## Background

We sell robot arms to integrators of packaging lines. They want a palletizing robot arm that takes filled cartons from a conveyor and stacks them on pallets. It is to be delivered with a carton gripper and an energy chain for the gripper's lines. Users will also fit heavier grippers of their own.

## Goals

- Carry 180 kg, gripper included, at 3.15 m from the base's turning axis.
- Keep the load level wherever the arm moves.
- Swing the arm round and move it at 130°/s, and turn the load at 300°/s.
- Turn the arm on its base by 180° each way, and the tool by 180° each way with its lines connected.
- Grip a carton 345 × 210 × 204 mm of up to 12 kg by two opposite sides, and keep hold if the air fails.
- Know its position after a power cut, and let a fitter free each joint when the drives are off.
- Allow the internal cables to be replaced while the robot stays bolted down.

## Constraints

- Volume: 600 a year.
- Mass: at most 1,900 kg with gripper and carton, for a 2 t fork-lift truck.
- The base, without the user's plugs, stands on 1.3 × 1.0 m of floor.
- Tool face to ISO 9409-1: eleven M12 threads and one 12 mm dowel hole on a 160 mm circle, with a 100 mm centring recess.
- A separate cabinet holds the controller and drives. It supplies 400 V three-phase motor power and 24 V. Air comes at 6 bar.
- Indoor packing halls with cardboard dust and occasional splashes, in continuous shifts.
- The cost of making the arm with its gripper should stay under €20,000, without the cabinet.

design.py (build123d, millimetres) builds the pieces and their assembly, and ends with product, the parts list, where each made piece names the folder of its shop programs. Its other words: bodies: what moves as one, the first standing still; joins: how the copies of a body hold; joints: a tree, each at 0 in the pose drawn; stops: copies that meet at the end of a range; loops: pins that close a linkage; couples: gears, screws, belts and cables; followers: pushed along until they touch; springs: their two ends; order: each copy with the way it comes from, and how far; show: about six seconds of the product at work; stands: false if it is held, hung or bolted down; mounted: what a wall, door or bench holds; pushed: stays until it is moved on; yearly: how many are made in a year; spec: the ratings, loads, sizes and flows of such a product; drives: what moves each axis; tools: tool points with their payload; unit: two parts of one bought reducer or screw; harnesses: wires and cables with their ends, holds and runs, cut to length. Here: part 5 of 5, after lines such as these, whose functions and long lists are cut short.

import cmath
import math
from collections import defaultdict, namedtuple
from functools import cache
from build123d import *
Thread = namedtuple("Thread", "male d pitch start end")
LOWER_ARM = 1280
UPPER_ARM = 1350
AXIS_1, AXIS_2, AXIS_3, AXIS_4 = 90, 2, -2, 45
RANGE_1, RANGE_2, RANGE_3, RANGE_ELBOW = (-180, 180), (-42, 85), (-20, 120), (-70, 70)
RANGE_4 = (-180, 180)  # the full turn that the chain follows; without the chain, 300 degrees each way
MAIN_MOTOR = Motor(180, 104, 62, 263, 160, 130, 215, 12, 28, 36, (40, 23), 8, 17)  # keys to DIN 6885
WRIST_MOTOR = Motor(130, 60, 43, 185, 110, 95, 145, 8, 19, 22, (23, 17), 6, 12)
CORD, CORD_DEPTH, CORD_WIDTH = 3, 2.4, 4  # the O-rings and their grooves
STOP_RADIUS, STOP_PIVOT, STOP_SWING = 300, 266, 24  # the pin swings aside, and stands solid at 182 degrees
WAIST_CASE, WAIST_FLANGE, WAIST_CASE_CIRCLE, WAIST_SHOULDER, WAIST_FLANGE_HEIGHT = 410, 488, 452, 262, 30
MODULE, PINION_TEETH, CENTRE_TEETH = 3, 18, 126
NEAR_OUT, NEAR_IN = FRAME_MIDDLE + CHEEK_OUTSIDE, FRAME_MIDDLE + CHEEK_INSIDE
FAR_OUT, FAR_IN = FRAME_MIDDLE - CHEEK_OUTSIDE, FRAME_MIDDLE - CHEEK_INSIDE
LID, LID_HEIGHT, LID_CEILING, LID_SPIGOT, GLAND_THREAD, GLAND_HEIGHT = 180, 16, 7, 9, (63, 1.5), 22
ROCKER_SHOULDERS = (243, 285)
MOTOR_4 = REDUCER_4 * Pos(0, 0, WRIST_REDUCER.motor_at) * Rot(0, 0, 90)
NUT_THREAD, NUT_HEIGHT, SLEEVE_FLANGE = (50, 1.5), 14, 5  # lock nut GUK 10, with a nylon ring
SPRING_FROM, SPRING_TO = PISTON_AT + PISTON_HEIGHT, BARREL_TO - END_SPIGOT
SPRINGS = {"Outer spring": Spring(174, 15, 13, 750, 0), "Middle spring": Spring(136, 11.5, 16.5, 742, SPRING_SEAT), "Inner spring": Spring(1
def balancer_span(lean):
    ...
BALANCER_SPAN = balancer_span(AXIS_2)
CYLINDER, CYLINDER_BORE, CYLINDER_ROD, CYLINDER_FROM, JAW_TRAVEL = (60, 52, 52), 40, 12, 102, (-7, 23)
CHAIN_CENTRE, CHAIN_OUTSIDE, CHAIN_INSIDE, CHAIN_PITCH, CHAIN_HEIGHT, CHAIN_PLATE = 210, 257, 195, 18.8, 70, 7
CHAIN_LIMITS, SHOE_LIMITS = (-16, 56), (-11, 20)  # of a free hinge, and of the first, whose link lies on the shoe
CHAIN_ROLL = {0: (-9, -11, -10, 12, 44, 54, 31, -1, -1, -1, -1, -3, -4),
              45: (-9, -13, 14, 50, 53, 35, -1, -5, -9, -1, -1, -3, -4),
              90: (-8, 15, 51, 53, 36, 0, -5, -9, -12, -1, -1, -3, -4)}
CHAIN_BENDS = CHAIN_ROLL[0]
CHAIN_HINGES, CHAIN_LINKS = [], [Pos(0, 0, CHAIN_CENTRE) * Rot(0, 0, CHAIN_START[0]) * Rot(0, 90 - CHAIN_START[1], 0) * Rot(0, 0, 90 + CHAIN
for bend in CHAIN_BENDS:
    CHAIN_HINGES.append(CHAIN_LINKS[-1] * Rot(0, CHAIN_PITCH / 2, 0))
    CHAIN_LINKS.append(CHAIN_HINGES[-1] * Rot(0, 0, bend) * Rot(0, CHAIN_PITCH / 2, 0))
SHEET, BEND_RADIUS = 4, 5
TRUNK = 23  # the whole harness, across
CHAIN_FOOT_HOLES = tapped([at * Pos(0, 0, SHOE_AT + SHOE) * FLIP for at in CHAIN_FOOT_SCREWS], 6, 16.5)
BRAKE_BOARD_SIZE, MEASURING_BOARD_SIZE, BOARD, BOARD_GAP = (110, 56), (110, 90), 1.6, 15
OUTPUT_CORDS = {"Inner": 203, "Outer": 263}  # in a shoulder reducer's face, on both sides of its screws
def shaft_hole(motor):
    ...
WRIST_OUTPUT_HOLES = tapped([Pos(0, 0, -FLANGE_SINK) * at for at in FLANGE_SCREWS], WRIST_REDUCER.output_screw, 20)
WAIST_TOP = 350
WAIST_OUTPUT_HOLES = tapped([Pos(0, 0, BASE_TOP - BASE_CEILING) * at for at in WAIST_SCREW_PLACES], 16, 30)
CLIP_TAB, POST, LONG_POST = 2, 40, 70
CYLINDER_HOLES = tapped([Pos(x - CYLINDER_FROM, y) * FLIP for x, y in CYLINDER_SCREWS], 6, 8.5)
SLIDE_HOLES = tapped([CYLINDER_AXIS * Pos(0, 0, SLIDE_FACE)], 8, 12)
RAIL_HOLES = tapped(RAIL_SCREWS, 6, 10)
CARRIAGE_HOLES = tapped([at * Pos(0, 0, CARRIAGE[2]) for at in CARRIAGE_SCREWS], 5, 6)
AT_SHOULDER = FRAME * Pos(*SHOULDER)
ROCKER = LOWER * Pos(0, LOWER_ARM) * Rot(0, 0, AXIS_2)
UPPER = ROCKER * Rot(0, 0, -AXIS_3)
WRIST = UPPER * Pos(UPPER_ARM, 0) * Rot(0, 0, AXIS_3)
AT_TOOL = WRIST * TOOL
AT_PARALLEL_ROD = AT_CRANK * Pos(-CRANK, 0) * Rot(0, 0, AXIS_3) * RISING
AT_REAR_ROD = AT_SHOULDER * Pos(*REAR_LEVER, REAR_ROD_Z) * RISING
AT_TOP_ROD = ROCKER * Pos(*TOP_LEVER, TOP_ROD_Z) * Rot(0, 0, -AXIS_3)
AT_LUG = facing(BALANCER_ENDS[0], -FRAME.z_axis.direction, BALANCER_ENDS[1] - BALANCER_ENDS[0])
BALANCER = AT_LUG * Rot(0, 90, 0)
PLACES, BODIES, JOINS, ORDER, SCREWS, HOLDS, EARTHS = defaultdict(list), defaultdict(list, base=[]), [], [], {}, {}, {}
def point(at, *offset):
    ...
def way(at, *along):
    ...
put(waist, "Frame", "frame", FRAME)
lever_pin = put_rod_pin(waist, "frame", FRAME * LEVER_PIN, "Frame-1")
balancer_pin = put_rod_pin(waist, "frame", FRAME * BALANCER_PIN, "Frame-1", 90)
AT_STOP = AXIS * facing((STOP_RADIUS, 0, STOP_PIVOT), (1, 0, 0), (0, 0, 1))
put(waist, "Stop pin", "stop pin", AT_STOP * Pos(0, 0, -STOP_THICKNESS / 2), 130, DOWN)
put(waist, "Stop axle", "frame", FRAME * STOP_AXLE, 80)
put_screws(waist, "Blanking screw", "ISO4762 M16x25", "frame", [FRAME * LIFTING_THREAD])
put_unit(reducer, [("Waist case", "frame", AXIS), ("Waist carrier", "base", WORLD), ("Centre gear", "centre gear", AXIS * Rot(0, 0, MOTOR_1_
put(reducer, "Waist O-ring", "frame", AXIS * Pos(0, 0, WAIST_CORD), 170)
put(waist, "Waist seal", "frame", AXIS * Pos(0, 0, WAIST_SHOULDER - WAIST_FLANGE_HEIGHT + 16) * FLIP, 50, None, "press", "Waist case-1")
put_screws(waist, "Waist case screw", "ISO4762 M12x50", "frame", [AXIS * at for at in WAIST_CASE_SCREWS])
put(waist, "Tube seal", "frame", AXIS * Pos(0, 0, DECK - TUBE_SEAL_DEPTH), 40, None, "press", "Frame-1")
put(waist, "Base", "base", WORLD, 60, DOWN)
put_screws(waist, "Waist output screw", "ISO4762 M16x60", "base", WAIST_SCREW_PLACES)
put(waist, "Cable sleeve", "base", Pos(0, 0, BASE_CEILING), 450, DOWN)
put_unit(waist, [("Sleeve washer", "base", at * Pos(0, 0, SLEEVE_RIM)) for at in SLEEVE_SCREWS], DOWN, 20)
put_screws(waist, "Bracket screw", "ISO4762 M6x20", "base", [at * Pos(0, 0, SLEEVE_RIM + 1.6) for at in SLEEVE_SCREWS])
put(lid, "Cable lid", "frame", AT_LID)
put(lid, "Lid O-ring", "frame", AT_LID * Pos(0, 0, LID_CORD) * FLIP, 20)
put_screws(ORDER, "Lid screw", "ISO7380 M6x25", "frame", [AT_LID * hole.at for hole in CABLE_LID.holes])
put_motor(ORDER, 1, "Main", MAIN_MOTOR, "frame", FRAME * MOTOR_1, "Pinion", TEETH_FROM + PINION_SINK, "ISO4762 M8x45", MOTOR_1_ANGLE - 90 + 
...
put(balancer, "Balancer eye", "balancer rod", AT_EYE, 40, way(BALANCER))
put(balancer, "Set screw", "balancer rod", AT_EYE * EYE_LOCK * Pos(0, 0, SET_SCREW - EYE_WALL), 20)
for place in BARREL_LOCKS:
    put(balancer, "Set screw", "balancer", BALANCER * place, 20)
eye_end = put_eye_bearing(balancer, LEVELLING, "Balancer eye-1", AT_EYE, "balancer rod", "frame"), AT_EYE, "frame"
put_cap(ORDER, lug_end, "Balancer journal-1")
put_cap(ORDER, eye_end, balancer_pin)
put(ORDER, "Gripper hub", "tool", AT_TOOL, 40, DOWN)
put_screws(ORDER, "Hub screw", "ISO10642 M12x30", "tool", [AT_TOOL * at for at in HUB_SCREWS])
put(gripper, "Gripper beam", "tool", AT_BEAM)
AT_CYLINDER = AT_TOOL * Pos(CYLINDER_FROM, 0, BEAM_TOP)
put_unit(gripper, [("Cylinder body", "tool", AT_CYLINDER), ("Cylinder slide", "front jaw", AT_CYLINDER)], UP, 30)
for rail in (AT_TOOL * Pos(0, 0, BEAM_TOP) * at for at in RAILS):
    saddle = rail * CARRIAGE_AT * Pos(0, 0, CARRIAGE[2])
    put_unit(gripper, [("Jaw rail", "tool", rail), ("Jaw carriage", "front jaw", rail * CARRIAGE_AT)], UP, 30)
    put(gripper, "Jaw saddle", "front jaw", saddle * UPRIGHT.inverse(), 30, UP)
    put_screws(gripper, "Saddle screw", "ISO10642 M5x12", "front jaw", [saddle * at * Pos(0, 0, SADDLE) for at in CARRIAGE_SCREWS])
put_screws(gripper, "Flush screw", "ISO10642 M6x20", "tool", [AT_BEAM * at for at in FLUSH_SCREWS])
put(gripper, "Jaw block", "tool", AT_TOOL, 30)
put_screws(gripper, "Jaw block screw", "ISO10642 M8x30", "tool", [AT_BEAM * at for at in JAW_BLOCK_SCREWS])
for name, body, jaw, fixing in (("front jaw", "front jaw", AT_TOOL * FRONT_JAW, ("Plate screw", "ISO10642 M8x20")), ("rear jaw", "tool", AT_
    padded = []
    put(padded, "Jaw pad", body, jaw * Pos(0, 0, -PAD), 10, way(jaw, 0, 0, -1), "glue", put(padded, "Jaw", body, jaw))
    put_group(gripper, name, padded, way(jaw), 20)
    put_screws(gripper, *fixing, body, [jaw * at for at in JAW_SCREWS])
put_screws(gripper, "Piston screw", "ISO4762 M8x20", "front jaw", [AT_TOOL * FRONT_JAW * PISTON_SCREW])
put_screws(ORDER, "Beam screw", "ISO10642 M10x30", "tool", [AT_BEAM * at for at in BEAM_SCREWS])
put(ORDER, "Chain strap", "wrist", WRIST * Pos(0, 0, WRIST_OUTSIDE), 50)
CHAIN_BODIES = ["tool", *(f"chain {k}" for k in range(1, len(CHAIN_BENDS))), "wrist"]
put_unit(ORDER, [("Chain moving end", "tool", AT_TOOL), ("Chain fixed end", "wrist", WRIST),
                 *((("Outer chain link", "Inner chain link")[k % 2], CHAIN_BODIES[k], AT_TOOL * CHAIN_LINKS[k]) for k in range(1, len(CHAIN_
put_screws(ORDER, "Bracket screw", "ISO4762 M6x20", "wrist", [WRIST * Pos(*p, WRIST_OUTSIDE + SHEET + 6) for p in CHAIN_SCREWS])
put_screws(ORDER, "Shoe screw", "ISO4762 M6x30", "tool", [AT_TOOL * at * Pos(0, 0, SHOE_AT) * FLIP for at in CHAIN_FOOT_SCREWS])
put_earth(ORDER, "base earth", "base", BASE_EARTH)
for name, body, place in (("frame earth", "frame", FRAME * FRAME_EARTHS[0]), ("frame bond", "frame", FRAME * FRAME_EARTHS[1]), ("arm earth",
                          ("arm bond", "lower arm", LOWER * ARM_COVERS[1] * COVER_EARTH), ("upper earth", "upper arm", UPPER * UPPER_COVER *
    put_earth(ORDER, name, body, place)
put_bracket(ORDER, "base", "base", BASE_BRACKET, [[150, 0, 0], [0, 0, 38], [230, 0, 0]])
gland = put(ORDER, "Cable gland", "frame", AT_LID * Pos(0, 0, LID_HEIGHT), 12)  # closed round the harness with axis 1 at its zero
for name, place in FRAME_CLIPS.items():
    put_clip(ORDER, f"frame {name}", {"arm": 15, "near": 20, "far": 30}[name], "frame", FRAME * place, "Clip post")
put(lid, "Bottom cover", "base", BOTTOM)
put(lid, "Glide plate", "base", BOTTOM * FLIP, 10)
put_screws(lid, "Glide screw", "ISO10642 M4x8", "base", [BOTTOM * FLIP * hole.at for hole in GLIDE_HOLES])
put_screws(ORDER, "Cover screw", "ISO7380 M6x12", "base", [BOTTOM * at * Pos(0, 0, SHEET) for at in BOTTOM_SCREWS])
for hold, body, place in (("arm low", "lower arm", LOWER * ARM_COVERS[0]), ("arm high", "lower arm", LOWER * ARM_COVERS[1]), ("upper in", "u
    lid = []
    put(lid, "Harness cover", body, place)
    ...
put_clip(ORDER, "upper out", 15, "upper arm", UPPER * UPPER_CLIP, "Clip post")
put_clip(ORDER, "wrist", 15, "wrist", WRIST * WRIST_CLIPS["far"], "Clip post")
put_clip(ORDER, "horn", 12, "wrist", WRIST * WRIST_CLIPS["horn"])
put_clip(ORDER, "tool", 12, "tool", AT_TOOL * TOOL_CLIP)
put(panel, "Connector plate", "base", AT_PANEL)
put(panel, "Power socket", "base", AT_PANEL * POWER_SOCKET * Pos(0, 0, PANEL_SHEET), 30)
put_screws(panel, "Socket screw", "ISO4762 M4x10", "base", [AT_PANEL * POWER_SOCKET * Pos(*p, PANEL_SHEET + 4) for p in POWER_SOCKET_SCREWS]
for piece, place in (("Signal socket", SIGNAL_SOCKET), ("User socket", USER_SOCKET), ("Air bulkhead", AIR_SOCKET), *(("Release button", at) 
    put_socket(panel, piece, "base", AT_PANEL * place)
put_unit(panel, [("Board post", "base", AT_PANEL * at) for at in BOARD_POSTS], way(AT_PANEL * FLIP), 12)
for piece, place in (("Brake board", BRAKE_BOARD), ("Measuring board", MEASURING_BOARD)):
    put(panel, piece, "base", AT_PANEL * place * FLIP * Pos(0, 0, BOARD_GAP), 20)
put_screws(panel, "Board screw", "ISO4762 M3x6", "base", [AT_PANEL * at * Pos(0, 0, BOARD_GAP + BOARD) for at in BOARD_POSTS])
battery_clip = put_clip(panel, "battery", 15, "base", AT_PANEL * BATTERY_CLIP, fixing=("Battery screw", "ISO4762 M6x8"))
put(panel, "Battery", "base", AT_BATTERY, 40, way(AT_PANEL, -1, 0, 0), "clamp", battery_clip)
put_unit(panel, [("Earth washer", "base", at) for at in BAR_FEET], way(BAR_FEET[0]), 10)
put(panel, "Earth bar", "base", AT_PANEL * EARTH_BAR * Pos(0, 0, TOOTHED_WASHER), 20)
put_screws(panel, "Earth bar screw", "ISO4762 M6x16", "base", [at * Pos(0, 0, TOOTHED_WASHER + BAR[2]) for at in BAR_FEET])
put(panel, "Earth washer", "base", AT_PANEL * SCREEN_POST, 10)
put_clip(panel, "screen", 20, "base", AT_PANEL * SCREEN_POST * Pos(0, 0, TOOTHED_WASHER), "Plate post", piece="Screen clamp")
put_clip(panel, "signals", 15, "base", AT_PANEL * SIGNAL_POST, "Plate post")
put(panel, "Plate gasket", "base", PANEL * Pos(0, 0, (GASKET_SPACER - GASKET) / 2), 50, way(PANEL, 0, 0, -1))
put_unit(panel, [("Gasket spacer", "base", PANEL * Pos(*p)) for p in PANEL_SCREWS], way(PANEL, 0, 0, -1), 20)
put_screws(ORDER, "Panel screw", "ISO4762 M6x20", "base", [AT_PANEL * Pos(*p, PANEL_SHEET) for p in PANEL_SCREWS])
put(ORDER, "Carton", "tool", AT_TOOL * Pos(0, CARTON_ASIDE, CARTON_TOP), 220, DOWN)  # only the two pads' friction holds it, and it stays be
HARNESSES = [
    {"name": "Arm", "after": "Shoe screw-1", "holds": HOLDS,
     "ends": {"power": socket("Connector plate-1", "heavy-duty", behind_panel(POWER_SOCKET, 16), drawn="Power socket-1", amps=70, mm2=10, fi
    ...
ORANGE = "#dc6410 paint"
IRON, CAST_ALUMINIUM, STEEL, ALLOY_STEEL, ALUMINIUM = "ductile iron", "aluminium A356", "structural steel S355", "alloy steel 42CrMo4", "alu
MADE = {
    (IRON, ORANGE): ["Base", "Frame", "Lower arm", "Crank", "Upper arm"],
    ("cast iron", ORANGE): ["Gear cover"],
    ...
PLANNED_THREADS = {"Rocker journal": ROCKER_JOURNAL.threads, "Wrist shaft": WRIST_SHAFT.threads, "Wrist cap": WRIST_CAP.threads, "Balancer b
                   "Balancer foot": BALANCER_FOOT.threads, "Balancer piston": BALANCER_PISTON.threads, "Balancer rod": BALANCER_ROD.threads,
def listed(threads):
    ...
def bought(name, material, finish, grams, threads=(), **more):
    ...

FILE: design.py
def servo(size, name, motor, grams):
    parts = (("motor", ALUMINIUM, ORANGE, ()), ("rotor", ALLOY_STEEL, "ground steel", shaft_hole(motor)), ("stator", "copper", "copper", ()),
             ("brake", "steel C45", "blackened steel", ()), ("resolver", "steel C45", "zinc steel", ()), ("motor bearing", "bearing steel 100Cr6", "ground steel", ()))
    return {f"{size} {part}": bought(name, material, finish, g, threads) for (part, material, finish, threads), g in zip(parts, grams)}


def rings(kind, name, grams):
    return {f"{kind} bearing {side} ring": bought(name, "bearing steel 100Cr6", "ground steel", share * grams) for side, share in (("outer", 0.4), ("inner", 0.6))}


def rubber(name, grams):
    return bought(name, "rubber NBR", "black rubber", grams)


def hinge(name, on, moves, at, sense=-1, **more):
    return {"name": name, "type": "hinge", "on": on, "moves": moves, "at": point(at), "axis": way(at, 0, 0, sense), **more}


def travel(ends, pose, sense=1):
    return sorted(sense * (end - pose) for end in ends)


def loop(first, second, at):
    return {"between": [first, second], "at": point(at), "axis": way(at)}


def turn_flange(angle):
    return {"axis 4": angle, **{CHAIN_BODIES[k + 1]: CHAIN_ROLL[angle][k] - bend for k, bend in enumerate(CHAIN_BENDS[:-1]) if k not in (1, 7)}}


MAIN_SERVO = ("AC servo motor 400 V, 4500 rpm, 86 V per 1000 rpm, 30 N m at 21 A up to 4000 rpm (12.5 kW in a move, 5.5 kW mean), 80 N m at 56 A peak, "
              "with 24 V 45 N m brake, resolver and thermistor")
WRIST_SERVO = ("AC servo motor 400 V, 4500 rpm, 86 V per 1000 rpm, 8 N m at 5.6 A up to 4100 rpm (3.4 kW in a move, 2 kW mean), 22 N m at 15.5 A peak, "
               "with 24 V 12 N m brake, resolver and thermistor")
WAIST_GEAR = "hollow cycloidal reducer 4900 N m, 26:1, with main bearings and centre gear"
SHOULDER_GEAR = "cycloidal reducer 4410 N m, 171:1, with main bearings and input gear"
WRIST_GEAR = "cycloidal reducer 600 N m, 81:1, sealed, with main bearings and input gear"
ENERGY_CHAIN = "energy chain for robot wrists, 48 x 60 inside, 14 links with end brackets"
JAW_CYLINDER = "compact air cylinder 40 x 30, 6 bar, side mounted, with push-in elbows"
JAW_GUIDE = "profile rail and carriage 20, standard, 110 long, rail tapped from below, 200 N m"
SCREW_FINISH = {**dict.fromkeys(("Rod cap screw", "Rod pin screw", "Gear cover screw", "Main motor screw", "Wrist case screw", "Blanking screw"), ORANGE),
                **dict.fromkeys(("Plate screw", "Piston screw", "Saddle screw", "Shoe screw", "Hub screw", "Earth screw", "Earth bar screw"), "zinc steel")}
PIECES = {
    **{name: {"folder": name.lower().replace(" ", "_"), "material": material, "finish": finish, **({"threads": listed(PLANNED_THREADS[name])} if name in PLANNED_THREADS else {})}
       for (material, finish), names in MADE.items() for name in names},
    "Set screw": {"bought": "ISO4026 M6x6", "finish": ORANGE},
    "Clip nut": {"bought": "ISO7040 M6"},
    **{name: {"bought": size, **({"finish": SCREW_FINISH[name]} if name in SCREW_FINISH else {})} for name, size in SCREWS.items()},
    **servo("Main", MAIN_SERVO, MAIN_MOTOR, (6000, 5500, 10500, 3500, 300, 200)),
    **servo("Wrist", WRIST_SERVO, WRIST_MOTOR, (2300, 1700, 3200, 1100, 250, 100)),
    "Waist case": bought(WAIST_GEAR, ALLOY_STEEL, "blackened steel", 48000),
    "Waist carrier": bought(WAIST_GEAR, ALLOY_STEEL, "ground steel", 90000, WAIST_OUTPUT_HOLES),
    "Centre gear": bought(WAIST_GEAR, ALLOY_STEEL, "ground steel", 23000),
    "Waist seal": rubber("rotary shaft seal 350 x 380 x 15, type A, nbr", 350),
    "Shoulder case": bought(SHOULDER_GEAR, ALLOY_STEEL, "blackened steel", 18000),
    "Shoulder carrier": bought(SHOULDER_GEAR, ALLOY_STEEL, ORANGE, 46000),
    "Shoulder input gear": bought(SHOULDER_GEAR, ALLOY_STEEL, "ground steel", 260),
    "Wrist case": bought(WRIST_GEAR, ALLOY_STEEL, ORANGE, 4400),
    "Wrist carrier": bought(WRIST_GEAR, ALLOY_STEEL, "ground steel", 4600, WRIST_OUTPUT_HOLES),
    "Wrist input gear": bought(WRIST_GEAR, ALLOY_STEEL, "ground steel", 100),
    **rings("Rod", "sealed spherical roller bearing BS2-2206-2RS, 30 x 62 x 25", 340),
    **rings("Crank", "sealed spherical roller bearing BS2-2210-2RS, 50 x 90 x 28", 700),
    **rings("Elbow", "taper roller bearing 30212, 60 x 110 x 23.75", 880),
    **rings("Pivot", "taper roller bearing 30210, 50 x 90 x 21.75", 540),
    "Tube seal": rubber("rotary shaft seal 120 x 150 x 12, type A, nbr", 130),
    "Shoulder seal": rubber("rotary shaft seal 280 x 326 x 18, type A, nbr", 600),
    "Elbow seal": rubber("rotary shaft seal 80 x 110 x 10, type A, nbr", 80),
    "Pivot seal": rubber("rotary shaft seal 65 x 90 x 10, type A, nbr", 55),
    "Rod wiper": rubber("rod wiper seal 60 x 70 x 7, nbr", 14),
    "Main motor O-ring": rubber("O-ring 124 x 3, nbr", 3.5),
    "Wrist motor O-ring": rubber("O-ring 90 x 3, nbr", 2.5),
    "Cover O-ring": rubber("O-ring 370 x 3, nbr", 10),
    "Waist O-ring": rubber("O-ring 400 x 3, nbr", 11),
    "Lid O-ring": rubber("O-ring 144 x 3, nbr", 4),
    "Wrist O-ring": rubber("O-ring 154 x 3, nbr", 4.2),
    **{f"{name} output O-ring": rubber(f"O-ring {d - CORD} x {CORD}, nbr", round(d / 37, 1)) for name, d in OUTPUT_CORDS.items()},
    "Hub cap": bought("sealing end cap VK 90 x 10, nbr on a steel insert", "rubber NBR", ORANGE, 60),
    "Elbow shim": bought("shim ring DIN 988 60 x 75 x 1", "steel DC01", "blackened steel", 12),
    "Pivot shim": bought("shim ring DIN 988 50 x 62 x 1", "steel DC01", "blackened steel", 8),
    "Rod circlip": bought("bore circlip DIN 472 62 x 2, groove 65 x 2.15", "spring steel", "blackened steel", 12, flexible=True),
    "Crank circlip": bought("bore circlip DIN 472 90 x 3, groove 93.5 x 3.15", "spring steel", "blackened steel", 33, flexible=True),
    "Lock nut": bought("self-locking slotted nut GUK 10, M50x1.5, 70 x 14, with nylon ring", "steel C45", "zinc steel", 170, [Thread(False, *NUT_THREAD, 0, NUT_HEIGHT)]),
    "Guide bush": bought("wrapped plain bush 60 x 65 x 60, PTFE lined", "phosphor bronze", "bronze", 230),
    "Guide band": bought("slit piston guide ring 178 x 8 x 3, PTFE", "PTFE", "brown plastic", 28),
    "Oil plug": bought("screw plug DIN908 M20x1.5 with captive seal", "mild steel S235", ORANGE, 42, [Thread(True, 20, 1.5, 0, -14)]),
    "Waist plug": bought("taper screw plug DIN906 M20x1.5, steel, hexagon socket 10", "mild steel S235", ORANGE, 19, [Thread(True, 20, 1.5, 0, -10)]),
    "Grease plug": bought("taper screw plug DIN906 M10x1, steel, hexagon socket 5", "mild steel S235", ORANGE, 4, [Thread(True, 10, 1, 0, -8)]),
    "Buffer": bought("stop pad 90 x 36 x 20, polyurethane 92 Shore A bonded to a 4 mm steel plate", "TPE", "black rubber", 160),
    "Shoulder buffer": bought("stop pad 100 x 36 x 70, polyurethane 92 Shore A bonded to a 4 mm steel plate", "TPE", "#dc6410 rubber", 380),
    "Dowel": bought("hardened dowel pin 12 m6 x 24", "bearing steel 100Cr6", "ground steel", 21),
    "Stop axle": bought("headless shank screw M10 x 70, threaded for 12", ALLOY_STEEL, ORANGE, 41, [Thread(True, 10, 1.5, -58, -70)]),
    "Earth washer": bought("toothed contact washer 6.4 x 12 x 1", "spring steel", "zinc steel", 0.6),
    "Earth bar": bought("earth bar, eleven screw terminals to 10 mm2, two M6 holes", "brass C360", "brass", 115),
    "Gasket spacer": bought("spacer sleeve 6.4 x 10 x 4", "free-cutting steel 11SMnPb30", "zinc steel", 1.5),
    "Sleeve washer": bought("wide washer DIN 9021, 6.4 x 18 x 1.6", "mild steel S235", "zinc steel", 2.8),
    "Clip post": bought("hexagon standoff M6 x 40, male-female", "free-cutting steel 11SMnPb30", "zinc steel", 26, [Thread(True, 6, 1, 0, -8), Thread(False, 6, 1, POST, POST - 13)]),
    "Cover post": bought("hexagon standoff M6 x 40, female-female", "free-cutting steel 11SMnPb30", "zinc steel", 22, [Thread(False, 6, 1, 0, 13), Thread(False, 6, 1, POST, POST - 13)]),
    "Board post": bought("hexagon standoff M3 x 15, male-female", "brass C360", "brass", 3, [Thread(True, 3, 0.5, 0, -5), Thread(False, 3, 0.5, BOARD_GAP, BOARD_GAP - 7)]),
    **{f"Clip {d}": bought(f"harness clamp for a {d} mm bundle, cushioned steel band, one M6 screw", "steel DC01", "zinc steel", 0.8 * d) for d in (12, 15, 20, 30, TRUNK)},
    **{f"Panel nut M{d}": bought(f"hex lock nut M{d}x1", "brass C360", "nickel", round(d * d / 100, 1), [Thread(False, d, 1, 0, 2.5)]) for d in (12, 16, 20)},
    "Cable gland": bought("split cable gland M63x1.5 with a slit multi-hole insert, IP66, strain relieving", "PA6-GF30", "#2b2b2b plastic", 110, [Thread(True, *GLAND_THREAD, 0, -8)]),
    "Screen clamp": bought("EMC screen clamp for a 20 mm braid, bare tinned steel band, one M6 screw", "steel DC01", "zinc steel", 16),
    "Plate post": bought("hexagon standoff M6 x 70, male-female", "free-cutting steel 11SMnPb30", "zinc steel", 46, [Thread(True, 6, 1, 0, -8), Thread(False, 6, 1, LONG_POST, LONG_POST - 13)]),

    "Power socket": bought("heavy-duty panel connector, size 24B, modular: 10 poles of 70 A, 8 of 16 A and a leading earth, 500 V", "aluminium A380", "grey paint", 420),
    "Signal socket": bought("circular connector M23, 12 pins, panel, 160 V 7 A", "brass C360", "nickel", 50, [Thread(True, 20, 1, SHEET, -12)]),
    "User socket": bought("M12 panel socket, 5 poles, solder cups, M16 thread, 60 V 4 A", "brass C360", "nickel", 22, [Thread(True, 16, 1, SHEET, -12)]),
    "Air bulkhead": bought("push-in bulkhead fitting for 6 mm hose, 10 bar", "brass C360", "nickel", 28, [Thread(True, 16, 1, SHEET, -12)]),
    "Release button": bought("panel push button 12 mm, momentary, flush, 2 A, board pins", "stainless steel 304", "stainless steel", 9, [Thread(True, 12, 1, SHEET, -BOARD_GAP)]),
    "Battery": bought("primary lithium cell ER14505, 3.6 V 2.4 Ah, sleeved, with fused lead", "steel DC01", "blue plastic", 19),
    **{f"{side} chain link": bought(ENERGY_CHAIN, "PA6-GF30", "#2b2b2b plastic", 85) for side in ("Outer", "Inner")},
    "Chain moving end": bought(ENERGY_CHAIN, "PA6-GF30", "#2b2b2b plastic", 105, CHAIN_FOOT_HOLES),
    "Chain fixed end": bought(ENERGY_CHAIN, "PA6-GF30", "#2b2b2b plastic", 130),
    "Cylinder body": bought(JAW_CYLINDER, ALUMINIUM, "anodised aluminium", 330, CYLINDER_HOLES),
    "Cylinder slide": bought(JAW_CYLINDER, "steel C45", "chrome", 110, SLIDE_HOLES),
    "Jaw rail": bought(JAW_GUIDE, "bearing steel 100Cr6", "ground steel", 240, RAIL_HOLES),
    "Jaw carriage": bought(JAW_GUIDE, "bearing steel 100Cr6", "ground steel", 300, CARRIAGE_HOLES),
    "Valve": bought("5/2 double solenoid valve 24 V 1 W with a hand knob, on a base with pilot check valves and a grip pressure switch, M8 socket", ALUMINIUM, "anodised aluminium", 190),
    "Carton": bought("filled carton 345 x 210 x 204", "card", "#c9a877 paint", 10000, prop=True),
}

product = {
    "name": "Four-axis palletizing robot with wrist energy chain",
    "yearly": 600,
    "pieces": PIECES,
    "bodies": BODIES,
    "joins": JOINS,
    "joints": [
        hinge("axis 1", "base", "frame", Pos(0, 0, WAIST_SHOULDER + 30), 1, range=travel(RANGE_1, AXIS_1)),
        # the controller keeps the arms between 20 and 160 degrees apart, so each of the two has its whole range only with the other moved
        hinge("axis 2", "frame", "lower arm", AT_SHOULDER * Pos(0, 0, FAR_IN - 50), range=travel(RANGE_2, AXIS_2), after={"axis 3": 22 - AXIS_3}),
        hinge("axis 3", "frame", "crank", AT_SHOULDER * Pos(0, 0, NEAR_IN + 50), range=travel(RANGE_3, AXIS_3), after={"axis 2": 50 - AXIS_2}),
        hinge("elbow", "lower arm", "upper arm", UPPER, range=travel(RANGE_ELBOW, AXIS_3 - AXIS_2)),
        hinge("wrist pivot", "upper arm", "wrist", WRIST, range=travel(RANGE_3, AXIS_3, -1)),
        hinge("axis 4", "wrist", "tool", GEAR_4 * Pos(0, 0, 20), 1, range=travel(RANGE_4, AXIS_4)),
        hinge("crank pin", "crank", "parallel rod", AT_PARALLEL_ROD, range=travel(RANGE_ELBOW, AXIS_3 - AXIS_2, -1)),
        hinge("rocker pivot", "lower arm", "rocker", ROCKER * Pos(0, 0, sum(ROCKER_SHOULDERS) / 2), range=travel(RANGE_2, AXIS_2, -1)),
        hinge("rear rod pin", "frame", "rear rod", AT_REAR_ROD, range=travel(RANGE_2, AXIS_2)),
        hinge("top rod pin", "rocker", "top rod", AT_TOP_ROD, range=travel(RANGE_3, AXIS_3)),
        hinge("balancer pivot", "lower arm", "balancer", AT_LUG),
        {"name": "balancer stroke", "type": "slide", "on": "balancer", "moves": "balancer rod", "at": point(BALANCER, 0, 0, SPRING_TO), "axis": way(BALANCER),
         "range": [round(balancer_span(lean) - BALANCER_SPAN + spare, 1) for lean, spare in ((0, -0.1), (RANGE_2[1], 0.1))]},
        hinge("stop pin", "frame", "stop pin", AT_STOP, range=[-STOP_SWING, STOP_SWING]),
        hinge("centre gear", "frame", "centre gear", Pos(0, 0, WAIST_TOP), 1),
        *(hinge(f"rotor {k + 1}", "frame", f"rotor {k + 1}", at, 1) for k, at in enumerate(PLACES["Main rotor"])),
        hinge("rotor 4", "wrist", "rotor 4", WRIST * MOTOR_4, 1),
        # the jaw closes on this carton with 7 of its cylinder's stroke in hand
        {"name": "front jaw", "type": "slide", "on": "tool", "moves": "front jaw", "at": point(AT_CYLINDER, 30, 0, CYLINDER[2] / 2), "axis": way(AT_CYLINDER, 1, 0, 0), "range": JAW_TRAVEL},
        *(hinge(CHAIN_BODIES[k + 1], CHAIN_BODIES[k], CHAIN_BODIES[k + 1], AT_TOOL * CHAIN_HINGES[k] * Pos(0, 0, CHAIN_OUTSIDE - 30), 1, range=[end - bend for end in (CHAIN_LIMITS if k else SHOE_LIMITS)], limp=True)
          for k, bend in enumerate(CHAIN_BENDS[:-1])),  # its own pretension carries the chain between its ends
    ],
    "loops": [
        loop("parallel rod", "upper arm", AT_PARALLEL_ROD * Pos(LOWER_ARM, 0)),
        loop("rear rod", "rocker", AT_REAR_ROD * Pos(LOWER_ARM, 0)),
        loop("top rod", "wrist", AT_TOP_ROD * Pos(UPPER_ARM, 0)),
        loop("balancer rod", "frame", AT_EYE),
        loop(*CHAIN_BODIES[-2:], AT_TOOL * CHAIN_HINGES[-1] * Pos(0, 0, CHAIN_OUTSIDE - 30)),
    ],
    "couples": [
        {"follows": "centre gear", "drive": "axis 1", "ratio": 26, "between": ["Centre gear-1", "Waist carrier-1"], "unit": True},
        {"follows": "rotor 1", "drive": "centre gear", "ratio": -CENTRE_TEETH / PINION_TEETH, "between": ["Pinion-1", "Centre gear-1"]},
        *({"follows": f"rotor {k + 1}", "drive": f"axis {k + 1}", "ratio": ratio, "between": [f"Shoulder input gear-{k}", f"Shoulder carrier-{k}"], "unit": True} for k, ratio in ((1, 171), (2, -171))),
        {"follows": "rotor 4", "drive": "axis 4", "ratio": 81, "between": ["Wrist input gear-1", "Wrist carrier-1"], "unit": True},
    ],
    "followers": [{"joint": "stop pin", "between": ["Stop pin-1", "Base-1"], "pushed": True}],  # once the nose has let go, its weight swings it back
    "stops": [{"joint": "front jaw", "at": end, "between": ["Cylinder slide-1", "Cylinder body-1"]} for end in JAW_TRAVEL],
    "springs": [{"copy": f"{name}-1", "from": ["balancer rod", point(PLUNGER, 0, 0, SPRING_FROM + spring.seat)], "to": ["balancer", point(BALANCER, 0, 0, SPRING_TO - spring.seat)]}
                for name, spring in SPRINGS.items()],
    "drives": [  # motor torque x ratio x 0.85, and no more than the reducer bears
        {"joint": "axis 1", "by": ["Main stator-1", "Main rotor-1"], "rated": 4600, "peak": 12000, "speed": 130, "brake": True},
        # with the rated load, axis 2 holds 3900 N m at most (6400 without the balancer), and axis 3 holds 3400
        {"joint": "axis 2", "by": ["Main stator-2", "Main rotor-2"], "rated": 4360, "peak": 11000, "speed": 130, "brake": True},
        {"joint": "axis 3", "by": ["Main stator-3", "Main rotor-3"], "rated": 4360, "peak": 11000, "speed": 130, "brake": True},
        {"joint": "axis 4", "by": ["Wrist stator-1", "Wrist rotor-1"], "rated": 550, "peak": 1500, "speed": 300, "brake": True},
        {"joint": "front jaw", "by": ["Cylinder body-1", "Cylinder slide-1"], "rated": 570, "peak": 680, "speed": 200},
    ],
    "tools": [{"on": "Tool flange-1", "at": point(AT_TOOL), "payload_kg": 180}],  # the arm's rating; this gripper is for cartons to 12 kg
    "harnesses": HARNESSES,
    "order": ORDER,
    "show": [
        {"move": {"axis 1": -45, "axis 2": 35, "axis 3": 50, **turn_flange(0)}, "seconds": 1.3},
        {"move": {"axis 2": 5, "axis 3": 15, **turn_flange(45)}, "seconds": 0.8},
        {"move": {"axis 1": 60, "axis 2": 25, "axis 3": 20, **turn_flange(90)}, "seconds": 1.4},
        {"move": {"axis 2": 66, "axis 3": 52}, "seconds": 1.1},
        {"move": {"front jaw": 22}, "seconds": 0.25},
        {"move": {"front jaw": 0}, "seconds": 0.25},
        {"move": {"axis 2": 25, "axis 3": 15, **turn_flange(45)}, "seconds": 0.8},
        {"move": {"axis 1": 0, "axis 2": 0, "axis 3": 0, **turn_flange(0)}, "seconds": 1},
    ],
    "stands": False,
    "mounted": ["Base-1"],
    "spec": {"grams": 1675000},
}
